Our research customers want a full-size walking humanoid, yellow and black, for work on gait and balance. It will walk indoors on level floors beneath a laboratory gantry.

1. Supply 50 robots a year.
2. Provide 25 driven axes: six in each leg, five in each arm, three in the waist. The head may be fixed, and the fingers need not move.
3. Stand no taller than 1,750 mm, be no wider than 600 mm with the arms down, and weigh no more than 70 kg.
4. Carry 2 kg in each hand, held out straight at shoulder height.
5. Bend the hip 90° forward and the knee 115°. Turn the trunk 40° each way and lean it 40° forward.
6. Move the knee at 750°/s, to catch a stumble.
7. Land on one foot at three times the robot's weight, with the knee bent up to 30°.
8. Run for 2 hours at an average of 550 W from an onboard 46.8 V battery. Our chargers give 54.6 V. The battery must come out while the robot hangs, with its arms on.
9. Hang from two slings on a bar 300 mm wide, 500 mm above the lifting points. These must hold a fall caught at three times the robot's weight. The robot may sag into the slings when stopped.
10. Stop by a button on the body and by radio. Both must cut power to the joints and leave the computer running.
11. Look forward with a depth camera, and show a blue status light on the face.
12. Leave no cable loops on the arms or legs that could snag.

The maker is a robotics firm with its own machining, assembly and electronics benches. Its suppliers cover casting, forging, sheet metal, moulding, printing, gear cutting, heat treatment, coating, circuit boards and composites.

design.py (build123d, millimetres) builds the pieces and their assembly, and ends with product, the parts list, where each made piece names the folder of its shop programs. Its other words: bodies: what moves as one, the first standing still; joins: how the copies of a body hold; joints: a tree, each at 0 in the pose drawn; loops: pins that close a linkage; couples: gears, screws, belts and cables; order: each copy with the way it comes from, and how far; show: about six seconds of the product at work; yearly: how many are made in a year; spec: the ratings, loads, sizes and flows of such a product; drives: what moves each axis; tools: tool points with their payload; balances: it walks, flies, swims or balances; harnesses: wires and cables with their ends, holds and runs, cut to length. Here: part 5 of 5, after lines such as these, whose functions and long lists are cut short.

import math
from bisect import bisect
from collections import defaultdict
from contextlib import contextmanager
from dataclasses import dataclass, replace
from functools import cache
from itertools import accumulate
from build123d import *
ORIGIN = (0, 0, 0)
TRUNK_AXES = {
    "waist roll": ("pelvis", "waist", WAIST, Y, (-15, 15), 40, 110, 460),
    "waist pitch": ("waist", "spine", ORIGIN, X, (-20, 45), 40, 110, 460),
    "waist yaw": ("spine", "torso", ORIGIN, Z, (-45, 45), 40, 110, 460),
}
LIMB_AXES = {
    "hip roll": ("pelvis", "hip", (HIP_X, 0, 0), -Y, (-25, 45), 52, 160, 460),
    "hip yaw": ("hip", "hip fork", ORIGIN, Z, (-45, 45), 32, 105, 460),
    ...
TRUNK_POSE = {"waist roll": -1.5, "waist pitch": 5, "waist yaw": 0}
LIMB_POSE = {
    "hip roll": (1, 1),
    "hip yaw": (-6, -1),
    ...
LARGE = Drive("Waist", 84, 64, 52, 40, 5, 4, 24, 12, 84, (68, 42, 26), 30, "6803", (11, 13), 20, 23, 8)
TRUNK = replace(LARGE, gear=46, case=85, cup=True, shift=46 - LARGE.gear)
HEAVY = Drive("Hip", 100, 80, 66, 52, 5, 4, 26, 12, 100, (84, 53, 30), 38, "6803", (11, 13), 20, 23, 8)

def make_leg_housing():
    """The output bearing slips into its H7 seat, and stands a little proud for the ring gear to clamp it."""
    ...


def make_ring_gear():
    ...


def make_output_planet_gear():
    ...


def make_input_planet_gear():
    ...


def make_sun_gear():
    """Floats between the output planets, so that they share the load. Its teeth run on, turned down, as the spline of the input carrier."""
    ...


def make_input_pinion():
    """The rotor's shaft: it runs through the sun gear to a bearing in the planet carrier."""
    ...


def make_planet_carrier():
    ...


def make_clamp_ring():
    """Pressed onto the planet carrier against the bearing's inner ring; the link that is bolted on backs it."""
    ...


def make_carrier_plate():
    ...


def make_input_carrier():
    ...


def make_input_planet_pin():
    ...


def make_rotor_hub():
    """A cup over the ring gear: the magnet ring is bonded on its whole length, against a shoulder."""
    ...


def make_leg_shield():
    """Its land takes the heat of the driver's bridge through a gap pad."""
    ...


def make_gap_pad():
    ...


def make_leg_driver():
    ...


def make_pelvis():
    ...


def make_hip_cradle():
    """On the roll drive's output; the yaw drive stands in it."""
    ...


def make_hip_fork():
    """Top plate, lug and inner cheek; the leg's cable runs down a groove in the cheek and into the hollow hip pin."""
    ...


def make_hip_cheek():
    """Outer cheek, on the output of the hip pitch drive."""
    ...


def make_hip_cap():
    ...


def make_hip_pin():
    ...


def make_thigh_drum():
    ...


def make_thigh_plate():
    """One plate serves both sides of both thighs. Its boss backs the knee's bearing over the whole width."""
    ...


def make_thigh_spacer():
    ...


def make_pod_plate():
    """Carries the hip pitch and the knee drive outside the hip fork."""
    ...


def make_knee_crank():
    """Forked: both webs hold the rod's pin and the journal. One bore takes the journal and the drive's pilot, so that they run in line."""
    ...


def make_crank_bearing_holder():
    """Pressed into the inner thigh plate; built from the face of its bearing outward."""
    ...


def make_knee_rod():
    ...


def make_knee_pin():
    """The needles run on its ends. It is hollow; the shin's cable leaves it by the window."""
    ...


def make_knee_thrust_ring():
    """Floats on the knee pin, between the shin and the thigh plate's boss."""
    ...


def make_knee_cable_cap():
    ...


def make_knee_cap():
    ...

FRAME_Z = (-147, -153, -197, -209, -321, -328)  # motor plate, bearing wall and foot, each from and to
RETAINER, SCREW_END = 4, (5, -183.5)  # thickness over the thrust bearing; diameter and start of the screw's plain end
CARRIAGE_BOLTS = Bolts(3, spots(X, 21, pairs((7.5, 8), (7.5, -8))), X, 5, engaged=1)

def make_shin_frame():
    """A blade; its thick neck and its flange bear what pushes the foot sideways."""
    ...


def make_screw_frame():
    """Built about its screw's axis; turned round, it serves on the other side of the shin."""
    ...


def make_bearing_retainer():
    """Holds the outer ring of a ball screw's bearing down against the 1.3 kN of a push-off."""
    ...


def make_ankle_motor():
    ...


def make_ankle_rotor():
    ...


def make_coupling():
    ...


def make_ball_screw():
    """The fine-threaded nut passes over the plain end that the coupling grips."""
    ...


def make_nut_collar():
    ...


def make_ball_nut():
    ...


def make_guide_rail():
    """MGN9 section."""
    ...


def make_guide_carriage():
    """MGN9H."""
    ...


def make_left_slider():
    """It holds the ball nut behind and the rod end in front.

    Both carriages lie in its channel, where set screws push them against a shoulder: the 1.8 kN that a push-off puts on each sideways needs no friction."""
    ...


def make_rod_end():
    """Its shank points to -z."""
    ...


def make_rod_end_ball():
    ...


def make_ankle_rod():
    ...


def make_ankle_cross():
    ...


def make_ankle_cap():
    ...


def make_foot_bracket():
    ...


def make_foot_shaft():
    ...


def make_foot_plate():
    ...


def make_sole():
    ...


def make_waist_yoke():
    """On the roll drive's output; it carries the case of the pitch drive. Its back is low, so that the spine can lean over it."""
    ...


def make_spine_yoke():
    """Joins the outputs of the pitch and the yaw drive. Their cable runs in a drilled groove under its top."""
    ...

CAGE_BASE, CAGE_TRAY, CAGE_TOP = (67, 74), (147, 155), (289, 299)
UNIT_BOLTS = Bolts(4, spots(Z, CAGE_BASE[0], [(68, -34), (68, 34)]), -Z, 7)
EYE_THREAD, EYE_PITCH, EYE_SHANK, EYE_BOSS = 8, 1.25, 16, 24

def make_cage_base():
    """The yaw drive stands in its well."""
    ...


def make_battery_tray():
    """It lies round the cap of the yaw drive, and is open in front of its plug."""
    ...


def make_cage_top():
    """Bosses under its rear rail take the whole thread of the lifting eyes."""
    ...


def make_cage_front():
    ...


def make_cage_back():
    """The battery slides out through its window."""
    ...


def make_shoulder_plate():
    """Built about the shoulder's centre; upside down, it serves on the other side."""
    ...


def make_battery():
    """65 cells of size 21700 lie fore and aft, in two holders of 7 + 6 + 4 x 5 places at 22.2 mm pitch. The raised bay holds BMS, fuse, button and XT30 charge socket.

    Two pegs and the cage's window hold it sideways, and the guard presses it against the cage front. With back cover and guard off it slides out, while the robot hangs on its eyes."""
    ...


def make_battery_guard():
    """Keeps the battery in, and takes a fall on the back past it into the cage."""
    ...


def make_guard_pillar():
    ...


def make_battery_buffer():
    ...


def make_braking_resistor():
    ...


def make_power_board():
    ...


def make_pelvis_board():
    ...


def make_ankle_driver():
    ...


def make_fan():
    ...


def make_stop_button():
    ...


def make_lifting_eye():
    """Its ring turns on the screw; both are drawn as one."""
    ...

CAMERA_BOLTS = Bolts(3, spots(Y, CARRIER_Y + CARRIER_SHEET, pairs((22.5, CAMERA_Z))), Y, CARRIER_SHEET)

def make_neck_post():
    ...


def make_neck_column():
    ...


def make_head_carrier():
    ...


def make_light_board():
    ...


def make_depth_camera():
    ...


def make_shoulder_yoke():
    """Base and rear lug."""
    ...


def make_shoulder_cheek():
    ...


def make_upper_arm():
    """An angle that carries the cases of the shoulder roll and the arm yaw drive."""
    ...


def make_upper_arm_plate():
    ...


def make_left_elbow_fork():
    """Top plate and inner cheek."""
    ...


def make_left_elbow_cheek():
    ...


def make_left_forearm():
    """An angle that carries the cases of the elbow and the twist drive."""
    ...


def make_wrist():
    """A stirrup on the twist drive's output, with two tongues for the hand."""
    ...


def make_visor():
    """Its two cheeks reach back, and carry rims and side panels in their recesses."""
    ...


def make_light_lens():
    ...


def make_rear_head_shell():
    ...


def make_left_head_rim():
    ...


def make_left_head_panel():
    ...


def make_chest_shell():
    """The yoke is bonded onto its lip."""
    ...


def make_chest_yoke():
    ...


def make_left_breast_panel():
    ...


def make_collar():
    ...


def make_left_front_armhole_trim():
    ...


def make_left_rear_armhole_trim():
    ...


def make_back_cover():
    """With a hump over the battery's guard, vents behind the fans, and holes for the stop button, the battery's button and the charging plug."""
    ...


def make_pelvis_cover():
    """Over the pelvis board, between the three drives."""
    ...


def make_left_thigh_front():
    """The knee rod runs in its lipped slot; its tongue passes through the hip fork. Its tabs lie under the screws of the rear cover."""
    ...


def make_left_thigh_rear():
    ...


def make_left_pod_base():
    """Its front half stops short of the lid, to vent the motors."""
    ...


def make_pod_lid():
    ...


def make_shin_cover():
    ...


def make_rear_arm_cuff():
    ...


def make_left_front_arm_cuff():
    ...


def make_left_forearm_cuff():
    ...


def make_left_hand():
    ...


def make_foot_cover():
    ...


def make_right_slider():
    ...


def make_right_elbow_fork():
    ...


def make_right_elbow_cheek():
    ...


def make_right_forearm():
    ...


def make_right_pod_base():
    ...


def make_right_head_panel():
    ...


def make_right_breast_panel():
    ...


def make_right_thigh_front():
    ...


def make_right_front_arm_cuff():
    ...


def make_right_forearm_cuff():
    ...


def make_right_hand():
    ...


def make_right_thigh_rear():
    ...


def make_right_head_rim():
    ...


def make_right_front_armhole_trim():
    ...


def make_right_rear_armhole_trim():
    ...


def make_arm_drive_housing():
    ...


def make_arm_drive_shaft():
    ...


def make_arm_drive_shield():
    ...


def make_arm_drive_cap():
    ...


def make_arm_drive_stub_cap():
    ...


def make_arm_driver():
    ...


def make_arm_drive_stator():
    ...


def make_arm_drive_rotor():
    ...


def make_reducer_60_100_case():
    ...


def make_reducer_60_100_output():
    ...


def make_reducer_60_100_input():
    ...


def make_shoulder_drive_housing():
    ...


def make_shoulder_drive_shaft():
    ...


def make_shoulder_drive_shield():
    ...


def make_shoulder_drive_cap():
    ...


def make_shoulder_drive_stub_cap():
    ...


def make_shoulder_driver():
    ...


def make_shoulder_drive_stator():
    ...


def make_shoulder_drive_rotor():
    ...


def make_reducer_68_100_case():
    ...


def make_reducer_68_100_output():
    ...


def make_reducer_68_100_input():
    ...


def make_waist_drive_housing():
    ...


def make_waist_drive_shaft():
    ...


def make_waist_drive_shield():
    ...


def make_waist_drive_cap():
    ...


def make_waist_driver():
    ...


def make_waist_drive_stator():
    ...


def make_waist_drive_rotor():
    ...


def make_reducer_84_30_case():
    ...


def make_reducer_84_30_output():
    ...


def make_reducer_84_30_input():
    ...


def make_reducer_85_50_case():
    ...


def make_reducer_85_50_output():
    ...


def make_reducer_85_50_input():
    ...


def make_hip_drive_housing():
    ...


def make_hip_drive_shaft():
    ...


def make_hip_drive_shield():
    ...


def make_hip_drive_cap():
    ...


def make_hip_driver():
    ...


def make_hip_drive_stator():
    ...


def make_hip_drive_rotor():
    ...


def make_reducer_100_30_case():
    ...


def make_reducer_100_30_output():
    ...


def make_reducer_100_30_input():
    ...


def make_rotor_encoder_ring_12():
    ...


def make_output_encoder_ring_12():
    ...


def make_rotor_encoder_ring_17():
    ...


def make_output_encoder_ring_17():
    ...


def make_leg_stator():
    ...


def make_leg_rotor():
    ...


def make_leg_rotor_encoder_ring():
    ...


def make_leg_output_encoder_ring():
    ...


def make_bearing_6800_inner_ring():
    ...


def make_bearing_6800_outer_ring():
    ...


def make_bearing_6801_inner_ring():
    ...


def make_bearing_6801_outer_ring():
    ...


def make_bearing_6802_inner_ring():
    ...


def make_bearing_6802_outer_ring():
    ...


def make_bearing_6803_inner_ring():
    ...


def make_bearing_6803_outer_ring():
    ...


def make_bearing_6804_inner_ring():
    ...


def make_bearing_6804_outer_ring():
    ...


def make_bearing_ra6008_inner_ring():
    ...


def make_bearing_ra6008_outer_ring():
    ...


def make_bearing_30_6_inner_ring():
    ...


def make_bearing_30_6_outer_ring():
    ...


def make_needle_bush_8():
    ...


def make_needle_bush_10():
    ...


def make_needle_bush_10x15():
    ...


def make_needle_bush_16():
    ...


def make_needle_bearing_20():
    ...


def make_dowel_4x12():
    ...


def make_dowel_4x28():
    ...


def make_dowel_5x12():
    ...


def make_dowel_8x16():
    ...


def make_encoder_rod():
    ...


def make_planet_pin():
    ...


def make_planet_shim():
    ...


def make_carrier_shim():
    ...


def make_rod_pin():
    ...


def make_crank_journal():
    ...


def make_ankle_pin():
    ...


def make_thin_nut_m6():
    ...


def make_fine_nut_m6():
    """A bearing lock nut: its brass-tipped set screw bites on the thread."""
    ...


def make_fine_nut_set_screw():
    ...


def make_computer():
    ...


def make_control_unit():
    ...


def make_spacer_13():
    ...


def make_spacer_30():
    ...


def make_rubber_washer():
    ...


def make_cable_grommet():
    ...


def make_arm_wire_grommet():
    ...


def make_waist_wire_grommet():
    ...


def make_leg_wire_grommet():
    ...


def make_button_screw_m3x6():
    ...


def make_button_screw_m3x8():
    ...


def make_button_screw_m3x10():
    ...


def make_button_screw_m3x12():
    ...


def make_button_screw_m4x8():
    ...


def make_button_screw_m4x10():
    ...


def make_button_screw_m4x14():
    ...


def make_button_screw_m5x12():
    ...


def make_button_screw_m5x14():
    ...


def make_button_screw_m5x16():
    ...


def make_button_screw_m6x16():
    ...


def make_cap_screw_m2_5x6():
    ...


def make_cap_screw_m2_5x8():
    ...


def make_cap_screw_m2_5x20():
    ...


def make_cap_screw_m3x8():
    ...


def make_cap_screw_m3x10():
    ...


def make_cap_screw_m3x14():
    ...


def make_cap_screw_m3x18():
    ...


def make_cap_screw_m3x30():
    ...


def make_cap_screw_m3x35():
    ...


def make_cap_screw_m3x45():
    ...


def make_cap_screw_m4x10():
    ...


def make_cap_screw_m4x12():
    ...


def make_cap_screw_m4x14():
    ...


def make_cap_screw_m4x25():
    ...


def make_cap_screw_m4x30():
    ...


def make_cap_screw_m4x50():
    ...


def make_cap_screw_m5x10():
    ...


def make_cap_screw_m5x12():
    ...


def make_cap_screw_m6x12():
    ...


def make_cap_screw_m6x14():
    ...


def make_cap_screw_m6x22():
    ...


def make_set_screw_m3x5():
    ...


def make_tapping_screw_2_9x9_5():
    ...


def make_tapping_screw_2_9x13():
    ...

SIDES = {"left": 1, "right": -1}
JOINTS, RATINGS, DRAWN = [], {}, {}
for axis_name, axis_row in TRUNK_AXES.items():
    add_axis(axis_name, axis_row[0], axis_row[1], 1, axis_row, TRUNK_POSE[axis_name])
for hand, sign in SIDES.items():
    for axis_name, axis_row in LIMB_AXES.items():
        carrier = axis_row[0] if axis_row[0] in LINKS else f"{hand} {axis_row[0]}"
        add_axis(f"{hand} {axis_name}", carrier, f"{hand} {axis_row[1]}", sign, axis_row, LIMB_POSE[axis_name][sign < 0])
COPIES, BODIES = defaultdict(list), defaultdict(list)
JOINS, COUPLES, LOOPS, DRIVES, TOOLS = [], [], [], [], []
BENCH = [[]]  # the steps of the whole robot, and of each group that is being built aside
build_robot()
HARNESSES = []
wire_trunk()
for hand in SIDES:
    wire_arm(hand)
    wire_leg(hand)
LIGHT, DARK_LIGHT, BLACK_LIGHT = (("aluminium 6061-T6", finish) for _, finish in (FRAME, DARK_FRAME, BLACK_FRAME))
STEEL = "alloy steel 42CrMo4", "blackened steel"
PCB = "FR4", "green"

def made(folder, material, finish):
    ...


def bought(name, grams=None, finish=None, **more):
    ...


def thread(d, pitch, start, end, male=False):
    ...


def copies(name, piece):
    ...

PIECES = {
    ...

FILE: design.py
    "Reducer 84-30 output": bought("hollow cycloidal reducer 84 mm, 30:1, 110 N m peak, with crossed roller bearing for 400 N m of tilt and lip seal", 200, "steel", threads=LARGE.flange_bolts(0).threads(LARGE.wave - 1.5)),
    "Reducer 84-30 input": bought("hollow cycloidal reducer 84 mm, 30:1, 110 N m peak, with crossed roller bearing for 400 N m of tilt and lip seal", 80, "steel"),
    "Reducer 85-50 case": bought("hollow strain wave reducer 85 x 46, cup set size 25, 50:1, 127 N m repeated peak, 5600 rpm, with crossed roller bearing and lip seal", 520, "blackened steel"),
    "Reducer 85-50 output": bought("hollow strain wave reducer 85 x 46, cup set size 25, 50:1, 127 N m repeated peak, 5600 rpm, with crossed roller bearing and lip seal", 290, "steel", threads=TRUNK.flange_bolts(0).threads(TRUNK.wave - 1.5)),
    "Reducer 85-50 input": bought("hollow strain wave reducer 85 x 46, cup set size 25, 50:1, 127 N m repeated peak, 5600 rpm, with crossed roller bearing and lip seal", 120, "steel"),
    "Hip drive housing": made("hip_drive_housing", *LIGHT),
    "Hip drive shaft": made("hip_drive_shaft", *STEEL),
    "Hip drive shield": made("hip_drive_shield", *LIGHT),
    "Hip drive cap": made("hip_drive_cap", *LIGHT),
    "Hip driver": made("hip_driver", *PCB),
    "Hip drive stator": bought("frameless brushless motor 84 x 30, 48 V, 2.2 N m, 7 N m and 34 A peak", 600, "copper"),
    "Hip drive rotor": bought("frameless brushless motor 84 x 30, 48 V, 2.2 N m, 7 N m and 34 A peak", 170, "steel"),
    "Reducer 100-30 case": bought("hollow cycloidal reducer 100 mm, 30:1, 160 N m peak, with crossed roller bearing and lip seal", 500, "blackened steel"),
    "Reducer 100-30 output": bought("hollow cycloidal reducer 100 mm, 30:1, 160 N m peak, with crossed roller bearing and lip seal", 320, "steel", threads=HEAVY.flange_bolts(0).threads(HEAVY.wave - 1.5)),
    "Reducer 100-30 input": bought("hollow cycloidal reducer 100 mm, 30:1, 160 N m peak, with crossed roller bearing and lip seal", 130, "steel"),
    "Rotor encoder ring 12": bought("magnet ring on hub, bore 12", 6, "blackened steel"),
    "Output encoder ring 12": bought("magnet ring 20 x 1.5", 3, "blackened steel"),
    "Rotor encoder ring 17": bought("magnet ring on hub, bore 17", 6, "blackened steel"),
    "Output encoder ring 17": bought("magnet ring 25 x 1.5", 3, "blackened steel"),
    "Leg stator": bought("frameless brushless torque motor 110 x 33, 48 V, 4.4 N m, 15.5 N m and 90 A peak", 790, "copper"),
    "Leg rotor": bought("frameless brushless torque motor 110 x 33, 48 V, 4.4 N m, 15.5 N m and 90 A peak", 250, "steel"),
    "Leg rotor encoder ring": bought("magnet ring 26 x 15 x 1.5", 4, "blackened steel"),
    "Leg output encoder ring": bought("magnet ring 7 x 3 x 1.5", 0.4, "blackened steel"),
    "Bearing 6800 inner ring": bought("BEARING 6800"),
    "Bearing 6800 outer ring": bought("BEARING 6800"),
    "Bearing 6801 inner ring": bought("BEARING 6801"),
    "Bearing 6801 outer ring": bought("BEARING 6801"),
    "Bearing 6802 inner ring": bought("BEARING 6802"),
    "Bearing 6802 outer ring": bought("BEARING 6802"),
    "Bearing 6803 inner ring": bought("BEARING 6803"),
    "Bearing 6803 outer ring": bought("BEARING 6803"),
    "Bearing 6804 inner ring": bought("BEARING 6804"),
    "Bearing 6804 outer ring": bought("BEARING 6804"),
    "Bearing RA6008 inner ring": bought("crossed roller bearing RA6008 UU, 60 x 76 x 8", 45, "steel"),
    "Bearing RA6008 outer ring": bought("crossed roller bearing RA6008 UU, 60 x 76 x 8", 45, "steel"),
    "Bearing 30-6 inner ring": bought("double row angular contact bearing 30/6-2RS, 6 x 17 x 9", 5, "steel"),
    "Bearing 30-6 outer ring": bought("double row angular contact bearing 30/6-2RS, 6 x 17 x 9", 5, "steel"),
    "Needle bush 8": bought("needle bearing HK0808", 3, "steel"),
    "Needle bush 10": bought("needle bearing HK1010", 4, "steel"),
    "Needle bush 10x15": bought("needle bearing HK1015", 6, "steel"),
    "Needle bush 16": bought("full complement needle bearing HN1612, 20 kN static", 14, "steel"),
    "Needle bearing 20": bought("needle bearing RNA4902-2RS, 20 x 28 x 13, 10 kN static", 22, "steel"),
    "Dowel 4x12": bought("ISO2338 4x12"),
    "Dowel 4x28": bought("ISO2338 4x28"),
    "Dowel 5x12": bought("ISO2338 5x12"),
    "Dowel 8x16": bought("ISO2338 8x16"),
    "Encoder rod": bought("ISO2338 3x60"),
    "Planet pin": bought("hardened and ground pin 10 h6 x 28", 17, "steel"),
    "Planet shim": bought("shim washer DIN 988 10 x 16 x 0.5", 0.5, "steel"),
    "Carrier shim": bought("shim washer DIN 988 25 x 35 x 0.3", 1.1, "steel"),
    "Rod pin": bought("hardened and ground pin 16 h6 x 36", 57, "steel"),
    "Crank journal": bought("hardened and ground pin 20 h6 x 50", 123, "steel"),
    "Ankle pin": bought("hardened dowel pin ISO 8734 10 x 20", 12, "steel"),
    "Ankle motor": bought("brushless servo motor 36 x 95 with multi-turn encoder, 48 V, 0.33 N m, 1.2 N m and 20 A peak", 340, "aluminium"),
    "Ankle rotor": bought("brushless servo motor 36 x 95 with multi-turn encoder, 48 V, 0.33 N m, 1.2 N m and 20 A peak", 130, "steel"),
    "Coupling": bought("clamp coupling 19 x 24, 5 and 6 mm D bores", 15, "aluminium"),
    "Ball screw": bought("ball screw 8 x 5 with flanged nut and machined end", 52, "steel", threads=[{"male": True, "d": 6, "pitch": 0.75, "from": [0, 0, FRAME_Z[2] - 1], "to": [0, 0, SCREW_END[1]]}]),
    "Ball nut": bought("ball screw 8 x 5 with flanged nut and machined end", 45, "steel"),
    "Guide rail": bought("linear guide MGN9, rail 155 with two MGN9H carriages", 59, "steel"),
    "Guide carriage": bought("linear guide MGN9, rail 155 with two MGN9H carriages", 26, "steel", threads=CARRIAGE_BOLTS.threads(3.4)),
    "Rod end": bought("wide-angle rod end bearing, bore 6, shank M6", 15, "steel", threads=[{"male": True, "d": 6, "pitch": 1, "from": [0, 0, -13], "to": [0, 0, -34]}]),
    "Rod end ball": bought("wide-angle rod end bearing, bore 6, shank M6", 12, "steel"),
    "Thin nut M6": bought("ISO4035 M6"),
    "Fine nut M6": bought("bearing lock nut M6 x 0.75, 12 x 5, with brass-tipped set screw M3", 3.6, "blackened steel", threads=[thread(6, 0.75, ORIGIN, (0, 0, 5)), thread(3, 0.5, (0, 3, 2.5), (0, 6, 2.5))]),
    "Fine nut set screw": bought("bearing lock nut M6 x 0.75, 12 x 5, with brass-tipped set screw M3", 0.1, "blackened steel", threads=[thread(3, 0.5, ORIGIN, (0, 0, -3), male=True)]),
    "Battery": bought("lithium-ion battery pack 13S5P, 46.8 V 25 Ah 1170 Wh, cased, with BMS protection for 75 A and 150 A peak, 100 A fuse, thermistor, on/off button, SB50 outlet and charge socket", 5400, "black plastic"),
    "Computer": bought("embedded motion computer, 12 V 25 W, with wireless link, five terminated 10BASE-T1S ports and fused fan and light outputs", 420, "black paint", material="aluminium", threads=UNIT_BOLTS.moved(Pos(-UNIT_BOLTS.heads[0].X, 0, -CAGE_BASE[1])).threads(9)),
    "Control unit": bought("radio remote and stop receiver with two-channel safety relay, 12 V 3 W", 260, "black paint", material="aluminium", threads=UNIT_BOLTS.moved(Pos(-UNIT_BOLTS.heads[0].X, 0, -CAGE_BASE[1])).threads(9)),
    "Fan": bought("fan 40 x 10, 12 V 1 W", 14, "black plastic"),
    "Braking resistor": bought("aluminium-clad braking resistor 2.2 ohm, for pulses of 1500 J, with a thermal switch that opens at 100 C, and leads", 72, "aluminium"),
    "Stop button": bought("emergency stop switch, two normally closed contacts, 60 V 2 A, on its base", 35, "red plastic"),
    "Lifting eye": bought("swivel eye bolt M8 x 16, 300 kg in every direction", 100, "steel", threads=[thread(EYE_THREAD, EYE_PITCH, ORIGIN, (0, 0, -EYE_SHANK), male=True)]),
    "Depth camera": bought("stereo depth camera, USB-C, 5 V 3.5 W", 72, "black paint", threads=CAMERA_BOLTS.threads(6)),
    "Spacer 13": bought("nylon spacer 6 x 3.2 x 13", 0.3, "black plastic", material="PA6"),
    "Spacer 30": bought("nylon spacer 6 x 3.2 x 30", 0.8, "black plastic", material="PA6"),
    "Rubber washer": bought("EPDM washer 6 x 2.7 x 1", 0.03, "black rubber", material="rubber EPDM"),
    "Battery buffer": bought("self-adhesive EPDM strip 10 x 10 x 100", 12, "black rubber", material="rubber EPDM"),
    "Gap pad": bought("insulating thermal gap pad 68 x 14 x 1, 6 W/mK, self-adhesive on one side", 3, "grey rubber", material="silicone"),
    "Cable grommet": bought("slit strain relief grommet for a 12.5 mm hole and a 5.5 mm cable", 1.2, "black rubber", material="rubber EPDM"),
    "Arm wire grommet": bought("slit strain relief grommet for a 6 mm hole in a 1.6 mm panel and a 3 mm cable", 0.1, "black rubber", material="rubber EPDM"),
    "Waist wire grommet": bought("slit strain relief grommet for an 8 mm hole in a 1.6 mm panel and a 4 mm cable", 0.2, "black rubber", material="rubber EPDM"),
    "Leg wire grommet": bought("slit strain relief grommet for an 8 mm hole in a 1.6 mm panel and a 5 mm cable", 0.2, "black rubber", material="rubber EPDM"),
    "Button screw M3x6": bought("ISO7380 M3x6"),
    "Button screw M3x8": bought("ISO7380 M3x8"),
    "Button screw M3x10": bought("ISO7380 M3x10"),
    "Button screw M3x12": bought("ISO7380 M3x12"),
    "Button screw M4x8": bought("ISO7380 M4x8"),
    "Button screw M4x10": bought("ISO7380 M4x10"),
    "Button screw M4x14": bought("ISO7380 M4x14"),
    "Button screw M5x12": bought("ISO7380 M5x12"),
    "Button screw M5x14": bought("ISO7380 M5x14"),
    "Button screw M5x16": bought("ISO7380 M5x16"),
    "Button screw M6x16": bought("ISO7380 M6x16"),
    "Cap screw M2.5x6": bought("ISO4762 M2.5x6"),
    "Cap screw M2.5x8": bought("ISO4762 M2.5x8"),
    "Cap screw M2.5x20": bought("ISO4762 M2.5x20"),
    "Cap screw M3x8": bought("ISO4762 M3x8"),
    "Cap screw M3x10": bought("ISO4762 M3x10"),
    "Cap screw M3x14": bought("ISO4762 M3x14"),
    "Cap screw M3x18": bought("ISO4762 M3x18"),
    "Cap screw M3x30": bought("ISO4762 M3x30"),
    "Cap screw M3x35": bought("ISO4762 M3x35"),
    "Cap screw M3x45": bought("ISO4762 M3x45"),
    "Cap screw M4x10": bought("ISO4762 M4x10"),
    "Cap screw M4x12": bought("ISO4762 M4x12"),
    "Cap screw M4x14": bought("ISO4762 M4x14"),
    "Cap screw M4x25": bought("ISO4762 M4x25"),
    "Cap screw M4x30": bought("ISO4762 M4x30"),
    "Cap screw M4x50": bought("ISO4762 M4x50"),
    "Cap screw M5x10": bought("ISO4762 M5x10"),
    "Cap screw M5x12": bought("ISO4762 M5x12"),
    "Cap screw M6x12": bought("ISO4762 M6x12"),
    "Cap screw M6x14": bought("ISO4762 M6x14"),
    "Cap screw M6x22": bought("ISO4762 M6x22"),
    "Set screw M3x5": bought("ISO4026 M3x5"),
    "Tapping screw 2.9x9.5": bought("TAPPING 2.9x9.5"),
    "Tapping screw 2.9x13": bought("TAPPING 2.9x13"),
}


def stance(seconds, left, right, waist=(0, 5, 0)):
    """A move of the show. Limbs: degrees from standing straight, in the order of their axes."""
    angles = dict(zip(TRUNK_AXES, waist))
    for hand, limb in zip(SIDES, (left, right)):
        angles.update({f"{hand} {axis}": angle for axis, angle in zip(LIMB_AXES, limb)})
    return {"move": {name: angle - DRAWN[name] for name, angle in angles.items()}, "seconds": seconds}


PUSHING, STRIKING = zip(*LIMB_POSE.values())
SWINGING = (2, 0, -42, 75, -20, 0, 10, 12, 0, -45, 0)
STANDING = (1, 0, -16, 32, -16, -1, 10, 12, 0, -45, 0)
CROUCHING = (3, 6, -52, 92, -40, -3, -45, 12, 0, -40, 0)
KNEE_UP = (8, 10, -70, 95, 15, 8, 20, 20, 0, -60, -40)
WAVING = (*STANDING[:6], -95, 35, 35, -85, 60)

if __name__ == "__main__":
    assembly = Compound(children=[
        *copies("Pelvis", make_pelvis()),  # Pelvis
        *copies("Crank bearing holder", make_crank_bearing_holder()),  # Crank bearing holder
        *copies("Hip fork", make_hip_fork()),  # Hip fork
        *copies("Hip cheek", make_hip_cheek()),  # Hip cheek
        *copies("Thigh drum", make_thigh_drum()),  # Thigh drum
        *copies("Thigh plate", make_thigh_plate()),  # Thigh plate
        *copies("Thigh spacer", make_thigh_spacer()),  # Thigh spacer
        *copies("Pod plate", make_pod_plate()),  # Pod plate
        *copies("Knee crank", make_knee_crank()),  # Knee crank
        *copies("Knee rod", make_knee_rod()),  # Knee rod
        *copies("Shin frame", make_shin_frame()),  # Shin frame
        *copies("Foot bracket", make_foot_bracket()),  # Foot bracket
        *copies("Waist yoke", make_waist_yoke()),  # Waist yoke
        *copies("Spine yoke", make_spine_yoke()),  # Spine yoke
        *copies("Shoulder plate", make_shoulder_plate()),  # Shoulder plate
        *copies("Shoulder yoke", make_shoulder_yoke()),  # Shoulder yoke
        *copies("Shoulder cheek", make_shoulder_cheek()),  # Shoulder cheek
        *copies("Planet carrier", make_planet_carrier()),  # Planet carrier
        *copies("Carrier plate", make_carrier_plate()),  # Carrier plate
        *copies("Clamp ring", make_clamp_ring()),  # Clamp ring
        *copies("Bearing retainer", make_bearing_retainer()),  # Bearing retainer
        *copies("Hip cradle", make_hip_cradle()),  # Hip cradle
        *copies("Foot plate", make_foot_plate()),  # Foot plate
        *copies("Hip cap", make_hip_cap()),  # Hip cap
        *copies("Knee cable cap", make_knee_cable_cap()),  # Knee cable cap
        *copies("Screw frame", make_screw_frame()),  # Screw frame
        *copies("Knee cap", make_knee_cap()),  # Knee cap
        *copies("Ankle cap", make_ankle_cap()),  # Ankle cap
        *copies("Cage base", make_cage_base()),  # Cage base
        *copies("Battery tray", make_battery_tray()),  # Battery tray
        *copies("Cage top", make_cage_top()),  # Cage top
        *copies("Guard pillar", make_guard_pillar()),  # Guard pillar
        *copies("Neck post", make_neck_post()),  # Neck post
        *copies("Neck column", make_neck_column()),  # Neck column
        *copies("Upper arm", make_upper_arm()),  # Upper arm
        *copies("Upper arm plate", make_upper_arm_plate()),  # Upper arm plate
        *copies("Wrist", make_wrist()),  # Wrist
        *copies("Leg shield", make_leg_shield()),  # Leg shield
        *copies("Cage front", make_cage_front()),  # Cage front
        *copies("Cage back", make_cage_back()),  # Cage back
        *copies("Battery guard", make_battery_guard()),  # Battery guard
        *copies("Leg housing", make_leg_housing()),  # Leg housing
        *copies("Head carrier", make_head_carrier()),  # Head carrier
        *copies("Left slider", make_left_slider()),  # Left slider
        *copies("Right slider", make_right_slider()),  # Right slider
        *copies("Left elbow fork", make_left_elbow_fork()),  # Left elbow fork
        *copies("Right elbow fork", make_right_elbow_fork()),  # Right elbow fork
        *copies("Left elbow cheek", make_left_elbow_cheek()),  # Left elbow cheek
        *copies("Right elbow cheek", make_right_elbow_cheek()),  # Right elbow cheek
        *copies("Left forearm", make_left_forearm()),  # Left forearm
        *copies("Right forearm", make_right_forearm()),  # Right forearm
        *copies("Hip pin", make_hip_pin()),  # Hip pin
        *copies("Knee pin", make_knee_pin()),  # Knee pin
        *copies("Foot shaft", make_foot_shaft()),  # Foot shaft
        *copies("Ankle cross", make_ankle_cross()),  # Ankle cross
        *copies("Rotor hub", make_rotor_hub()),  # Rotor hub
        *copies("Input carrier", make_input_carrier()),  # Input carrier
        *copies("Ankle rod", make_ankle_rod()),  # Ankle rod
        *copies("Nut collar", make_nut_collar()),  # Nut collar
        *copies("Ring gear", make_ring_gear()),  # Ring gear
        *copies("Output planet gear", make_output_planet_gear()),  # Output planet gear
        *copies("Input planet gear", make_input_planet_gear()),  # Input planet gear
        *copies("Sun gear", make_sun_gear()),  # Sun gear
        *copies("Input pinion", make_input_pinion()),  # Input pinion
        *copies("Input planet pin", make_input_planet_pin()),  # Input planet pin
        *copies("Sole", make_sole()),  # Sole
        *copies("Knee thrust ring", make_knee_thrust_ring()),  # Knee thrust ring
        *copies("Collar", make_collar()),  # Collar
        *copies("Pod lid", make_pod_lid()),  # Pod lid
        *copies("Shin cover", make_shin_cover()),  # Shin cover
        *copies("Foot cover", make_foot_cover()),  # Foot cover
        *copies("Rear arm cuff", make_rear_arm_cuff()),  # Rear arm cuff
        *copies("Left pod base", make_left_pod_base()),  # Left pod base
        *copies("Right pod base", make_right_pod_base()),  # Right pod base
        *copies("Left head panel", make_left_head_panel()),  # Left head panel
        *copies("Right head panel", make_right_head_panel()),  # Right head panel
        *copies("Left breast panel", make_left_breast_panel()),  # Left breast panel
        *copies("Right breast panel", make_right_breast_panel()),  # Right breast panel
        *copies("Left thigh front", make_left_thigh_front()),  # Left thigh front
        *copies("Right thigh front", make_right_thigh_front()),  # Right thigh front
        *copies("Left front arm cuff", make_left_front_arm_cuff()),  # Left front arm cuff
        *copies("Right front arm cuff", make_right_front_arm_cuff()),  # Right front arm cuff
        *copies("Left forearm cuff", make_left_forearm_cuff()),  # Left forearm cuff
        *copies("Right forearm cuff", make_right_forearm_cuff()),  # Right forearm cuff
        *copies("Left hand", make_left_hand()),  # Left hand
        *copies("Right hand", make_right_hand()),  # Right hand
        *copies("Chest shell", make_chest_shell()),  # Chest shell
        *copies("Chest yoke", make_chest_yoke()),  # Chest yoke
        *copies("Back cover", make_back_cover()),  # Back cover
        *copies("Pelvis cover", make_pelvis_cover()),  # Pelvis cover
        *copies("Left thigh rear", make_left_thigh_rear()),  # Left thigh rear
        *copies("Right thigh rear", make_right_thigh_rear()),  # Right thigh rear
        *copies("Left head rim", make_left_head_rim()),  # Left head rim
        *copies("Right head rim", make_right_head_rim()),  # Right head rim
        *copies("Left front armhole trim", make_left_front_armhole_trim()),  # Left front armhole trim
        *copies("Right front armhole trim", make_right_front_armhole_trim()),  # Right front armhole trim
        *copies("Left rear armhole trim", make_left_rear_armhole_trim()),  # Left rear armhole trim
        *copies("Right rear armhole trim", make_right_rear_armhole_trim()),  # Right rear armhole trim
        *copies("Visor", make_visor()),  # Visor
        *copies("Rear head shell", make_rear_head_shell()),  # Rear head shell
        *copies("Light lens", make_light_lens()),  # Light lens
        *copies("Leg driver", make_leg_driver()),  # Leg driver
        *copies("Ankle driver", make_ankle_driver()),  # Ankle driver
        *copies("Power board", make_power_board()),  # Power board
        *copies("Pelvis board", make_pelvis_board()),  # Pelvis board
        *copies("Light board", make_light_board()),  # Light board
        *copies("Arm drive housing", make_arm_drive_housing()),  # Arm drive housing
        *copies("Arm drive shaft", make_arm_drive_shaft()),  # Arm drive shaft
        *copies("Arm drive shield", make_arm_drive_shield()),  # Arm drive shield
        *copies("Arm drive cap", make_arm_drive_cap()),  # Arm drive cap
        *copies("Arm drive stub cap", make_arm_drive_stub_cap()),  # Arm drive stub cap
        *copies("Arm driver", make_arm_driver()),  # Arm driver
        *copies("Arm drive stator", make_arm_drive_stator()),  # Arm drive stator
        *copies("Arm drive rotor", make_arm_drive_rotor()),  # Arm drive rotor
        *copies("Reducer 60-100 case", make_reducer_60_100_case()),  # Reducer 60-100 case
        *copies("Reducer 60-100 output", make_reducer_60_100_output()),  # Reducer 60-100 output
        *copies("Reducer 60-100 input", make_reducer_60_100_input()),  # Reducer 60-100 input
        *copies("Shoulder drive housing", make_shoulder_drive_housing()),  # Shoulder drive housing
        *copies("Shoulder drive shaft", make_shoulder_drive_shaft()),  # Shoulder drive shaft
        *copies("Shoulder drive shield", make_shoulder_drive_shield()),  # Shoulder drive shield
        *copies("Shoulder drive cap", make_shoulder_drive_cap()),  # Shoulder drive cap
        *copies("Shoulder drive stub cap", make_shoulder_drive_stub_cap()),  # Shoulder drive stub cap
        *copies("Shoulder driver", make_shoulder_driver()),  # Shoulder driver
        *copies("Shoulder drive stator", make_shoulder_drive_stator()),  # Shoulder drive stator
        *copies("Shoulder drive rotor", make_shoulder_drive_rotor()),  # Shoulder drive rotor
        *copies("Reducer 68-100 case", make_reducer_68_100_case()),  # Reducer 68-100 case
        *copies("Reducer 68-100 output", make_reducer_68_100_output()),  # Reducer 68-100 output
        *copies("Reducer 68-100 input", make_reducer_68_100_input()),  # Reducer 68-100 input
        *copies("Waist drive housing", make_waist_drive_housing()),  # Waist drive housing
        *copies("Waist drive shaft", make_waist_drive_shaft()),  # Waist drive shaft
        *copies("Waist drive shield", make_waist_drive_shield()),  # Waist drive shield
        *copies("Waist drive cap", make_waist_drive_cap()),  # Waist drive cap
        *copies("Waist driver", make_waist_driver()),  # Waist driver
        *copies("Waist drive stator", make_waist_drive_stator()),  # Waist drive stator
        *copies("Waist drive rotor", make_waist_drive_rotor()),  # Waist drive rotor
        *copies("Reducer 84-30 case", make_reducer_84_30_case()),  # Reducer 84-30 case
        *copies("Reducer 84-30 output", make_reducer_84_30_output()),  # Reducer 84-30 output
        *copies("Reducer 84-30 input", make_reducer_84_30_input()),  # Reducer 84-30 input
        *copies("Reducer 85-50 case", make_reducer_85_50_case()),  # Reducer 85-50 case
        *copies("Reducer 85-50 output", make_reducer_85_50_output()),  # Reducer 85-50 output
        *copies("Reducer 85-50 input", make_reducer_85_50_input()),  # Reducer 85-50 input
        *copies("Hip drive housing", make_hip_drive_housing()),  # Hip drive housing
        *copies("Hip drive shaft", make_hip_drive_shaft()),  # Hip drive shaft
        *copies("Hip drive shield", make_hip_drive_shield()),  # Hip drive shield
        *copies("Hip drive cap", make_hip_drive_cap()),  # Hip drive cap
        *copies("Hip driver", make_hip_driver()),  # Hip driver
        *copies("Hip drive stator", make_hip_drive_stator()),  # Hip drive stator
        *copies("Hip drive rotor", make_hip_drive_rotor()),  # Hip drive rotor
        *copies("Reducer 100-30 case", make_reducer_100_30_case()),  # Reducer 100-30 case
        *copies("Reducer 100-30 output", make_reducer_100_30_output()),  # Reducer 100-30 output
        *copies("Reducer 100-30 input", make_reducer_100_30_input()),  # Reducer 100-30 input
        *copies("Rotor encoder ring 12", make_rotor_encoder_ring_12()),  # Rotor encoder ring 12
        *copies("Output encoder ring 12", make_output_encoder_ring_12()),  # Output encoder ring 12
        *copies("Rotor encoder ring 17", make_rotor_encoder_ring_17()),  # Rotor encoder ring 17
        *copies("Output encoder ring 17", make_output_encoder_ring_17()),  # Output encoder ring 17
        *copies("Leg stator", make_leg_stator()),  # Leg stator
        *copies("Leg rotor", make_leg_rotor()),  # Leg rotor
        *copies("Leg rotor encoder ring", make_leg_rotor_encoder_ring()),  # Leg rotor encoder ring
        *copies("Leg output encoder ring", make_leg_output_encoder_ring()),  # Leg output encoder ring
        *copies("Bearing 6800 inner ring", make_bearing_6800_inner_ring()),  # Bearing 6800 inner ring
        *copies("Bearing 6800 outer ring", make_bearing_6800_outer_ring()),  # Bearing 6800 outer ring
        *copies("Bearing 6801 inner ring", make_bearing_6801_inner_ring()),  # Bearing 6801 inner ring

        *copies("Bearing 6801 outer ring", make_bearing_6801_outer_ring()),  # Bearing 6801 outer ring
        *copies("Bearing 6802 inner ring", make_bearing_6802_inner_ring()),  # Bearing 6802 inner ring
        *copies("Bearing 6802 outer ring", make_bearing_6802_outer_ring()),  # Bearing 6802 outer ring
        *copies("Bearing 6803 inner ring", make_bearing_6803_inner_ring()),  # Bearing 6803 inner ring
        *copies("Bearing 6803 outer ring", make_bearing_6803_outer_ring()),  # Bearing 6803 outer ring
        *copies("Bearing 6804 inner ring", make_bearing_6804_inner_ring()),  # Bearing 6804 inner ring
        *copies("Bearing 6804 outer ring", make_bearing_6804_outer_ring()),  # Bearing 6804 outer ring
        *copies("Bearing RA6008 inner ring", make_bearing_ra6008_inner_ring()),  # Bearing RA6008 inner ring
        *copies("Bearing RA6008 outer ring", make_bearing_ra6008_outer_ring()),  # Bearing RA6008 outer ring
        *copies("Bearing 30-6 inner ring", make_bearing_30_6_inner_ring()),  # Bearing 30-6 inner ring
        *copies("Bearing 30-6 outer ring", make_bearing_30_6_outer_ring()),  # Bearing 30-6 outer ring
        *copies("Needle bush 8", make_needle_bush_8()),  # Needle bush 8
        *copies("Needle bush 10", make_needle_bush_10()),  # Needle bush 10
        *copies("Needle bush 10x15", make_needle_bush_10x15()),  # Needle bush 10x15
        *copies("Needle bush 16", make_needle_bush_16()),  # Needle bush 16
        *copies("Needle bearing 20", make_needle_bearing_20()),  # Needle bearing 20
        *copies("Dowel 4x12", make_dowel_4x12()),  # Dowel 4x12
        *copies("Dowel 4x28", make_dowel_4x28()),  # Dowel 4x28
        *copies("Dowel 5x12", make_dowel_5x12()),  # Dowel 5x12
        *copies("Dowel 8x16", make_dowel_8x16()),  # Dowel 8x16
        *copies("Encoder rod", make_encoder_rod()),  # Encoder rod
        *copies("Planet pin", make_planet_pin()),  # Planet pin
        *copies("Planet shim", make_planet_shim()),  # Planet shim
        *copies("Carrier shim", make_carrier_shim()),  # Carrier shim
        *copies("Rod pin", make_rod_pin()),  # Rod pin
        *copies("Crank journal", make_crank_journal()),  # Crank journal
        *copies("Ankle pin", make_ankle_pin()),  # Ankle pin
        *copies("Ankle motor", make_ankle_motor()),  # Ankle motor
        *copies("Ankle rotor", make_ankle_rotor()),  # Ankle rotor
        *copies("Coupling", make_coupling()),  # Coupling
        *copies("Ball screw", make_ball_screw()),  # Ball screw
        *copies("Ball nut", make_ball_nut()),  # Ball nut
        *copies("Guide rail", make_guide_rail()),  # Guide rail
        *copies("Guide carriage", make_guide_carriage()),  # Guide carriage
        *copies("Rod end", make_rod_end()),  # Rod end
        *copies("Rod end ball", make_rod_end_ball()),  # Rod end ball
        *copies("Thin nut M6", make_thin_nut_m6()),  # Thin nut M6
        *copies("Fine nut M6", make_fine_nut_m6()),  # Fine nut M6
        *copies("Fine nut set screw", make_fine_nut_set_screw()),  # Fine nut set screw
        *copies("Battery", make_battery()),  # Battery
        *copies("Computer", make_computer()),  # Computer
        *copies("Control unit", make_control_unit()),  # Control unit
        *copies("Fan", make_fan()),  # Fan
        *copies("Braking resistor", make_braking_resistor()),  # Braking resistor
        *copies("Stop button", make_stop_button()),  # Stop button
        *copies("Lifting eye", make_lifting_eye()),  # Lifting eye
        *copies("Depth camera", make_depth_camera()),  # Depth camera
        *copies("Spacer 13", make_spacer_13()),  # Spacer 13
        *copies("Spacer 30", make_spacer_30()),  # Spacer 30
        *copies("Rubber washer", make_rubber_washer()),  # Rubber washer
        *copies("Battery buffer", make_battery_buffer()),  # Battery buffer
        *copies("Gap pad", make_gap_pad()),  # Gap pad
        *copies("Cable grommet", make_cable_grommet()),  # Cable grommet
        *copies("Arm wire grommet", make_arm_wire_grommet()),  # Arm wire grommet
        *copies("Waist wire grommet", make_waist_wire_grommet()),  # Waist wire grommet
        *copies("Leg wire grommet", make_leg_wire_grommet()),  # Leg wire grommet
        *copies("Button screw M3x6", make_button_screw_m3x6()),  # Button screw M3x6
        *copies("Button screw M3x8", make_button_screw_m3x8()),  # Button screw M3x8
        *copies("Button screw M3x10", make_button_screw_m3x10()),  # Button screw M3x10
        *copies("Button screw M3x12", make_button_screw_m3x12()),  # Button screw M3x12
        *copies("Button screw M4x8", make_button_screw_m4x8()),  # Button screw M4x8
        *copies("Button screw M4x10", make_button_screw_m4x10()),  # Button screw M4x10
        *copies("Button screw M4x14", make_button_screw_m4x14()),  # Button screw M4x14
        *copies("Button screw M5x12", make_button_screw_m5x12()),  # Button screw M5x12
        *copies("Button screw M5x14", make_button_screw_m5x14()),  # Button screw M5x14
        *copies("Button screw M5x16", make_button_screw_m5x16()),  # Button screw M5x16
        *copies("Button screw M6x16", make_button_screw_m6x16()),  # Button screw M6x16
        *copies("Cap screw M2.5x6", make_cap_screw_m2_5x6()),  # Cap screw M2.5x6
        *copies("Cap screw M2.5x8", make_cap_screw_m2_5x8()),  # Cap screw M2.5x8
        *copies("Cap screw M2.5x20", make_cap_screw_m2_5x20()),  # Cap screw M2.5x20
        *copies("Cap screw M3x8", make_cap_screw_m3x8()),  # Cap screw M3x8
        *copies("Cap screw M3x10", make_cap_screw_m3x10()),  # Cap screw M3x10
        *copies("Cap screw M3x14", make_cap_screw_m3x14()),  # Cap screw M3x14
        *copies("Cap screw M3x18", make_cap_screw_m3x18()),  # Cap screw M3x18
        *copies("Cap screw M3x30", make_cap_screw_m3x30()),  # Cap screw M3x30
        *copies("Cap screw M3x35", make_cap_screw_m3x35()),  # Cap screw M3x35
        *copies("Cap screw M3x45", make_cap_screw_m3x45()),  # Cap screw M3x45
        *copies("Cap screw M4x10", make_cap_screw_m4x10()),  # Cap screw M4x10
        *copies("Cap screw M4x12", make_cap_screw_m4x12()),  # Cap screw M4x12
        *copies("Cap screw M4x14", make_cap_screw_m4x14()),  # Cap screw M4x14
        *copies("Cap screw M4x25", make_cap_screw_m4x25()),  # Cap screw M4x25
        *copies("Cap screw M4x30", make_cap_screw_m4x30()),  # Cap screw M4x30
        *copies("Cap screw M4x50", make_cap_screw_m4x50()),  # Cap screw M4x50
        *copies("Cap screw M5x10", make_cap_screw_m5x10()),  # Cap screw M5x10
        *copies("Cap screw M5x12", make_cap_screw_m5x12()),  # Cap screw M5x12
        *copies("Cap screw M6x12", make_cap_screw_m6x12()),  # Cap screw M6x12
        *copies("Cap screw M6x14", make_cap_screw_m6x14()),  # Cap screw M6x14
        *copies("Cap screw M6x22", make_cap_screw_m6x22()),  # Cap screw M6x22
        *copies("Set screw M3x5", make_set_screw_m3x5()),  # Set screw M3x5
        *copies("Tapping screw 2.9x9.5", make_tapping_screw_2_9x9_5()),  # Tapping screw 2.9x9.5
        *copies("Tapping screw 2.9x13", make_tapping_screw_2_9x13()),  # Tapping screw 2.9x13
    ])

product = {
    "name": "Walking humanoid",
    "yearly": 50,
    "pieces": PIECES,
    "bodies": BODIES,
    "joins": JOINS,
    "joints": JOINTS,
    "loops": LOOPS,
    "couples": COUPLES,
    "drives": DRIVES,
    "tools": TOOLS,
    "balances": True,
    "harnesses": HARNESSES,
    "order": BENCH[0],
    "show": [
        {"light": True, "seconds": 0.3},
        stance(0.7, SWINGING, STANDING),
        stance(0.7, STRIKING, PUSHING, (1.5, 5, 6)),
        stance(0.7, STANDING, SWINGING),
        stance(0.7, PUSHING, STRIKING, (-1.5, 5, -6)),
        stance(1, CROUCHING, CROUCHING),
        stance(1.2, KNEE_UP, WAVING, (-4, 0, 12)),
        stance(1.2, PUSHING, STRIKING, TRUNK_POSE.values()),
    ],
    "spec": {"grams": 60000, "size": [None, None, 1565], "volts": 46.8, "watts": 550, "run_hours": 2},
}
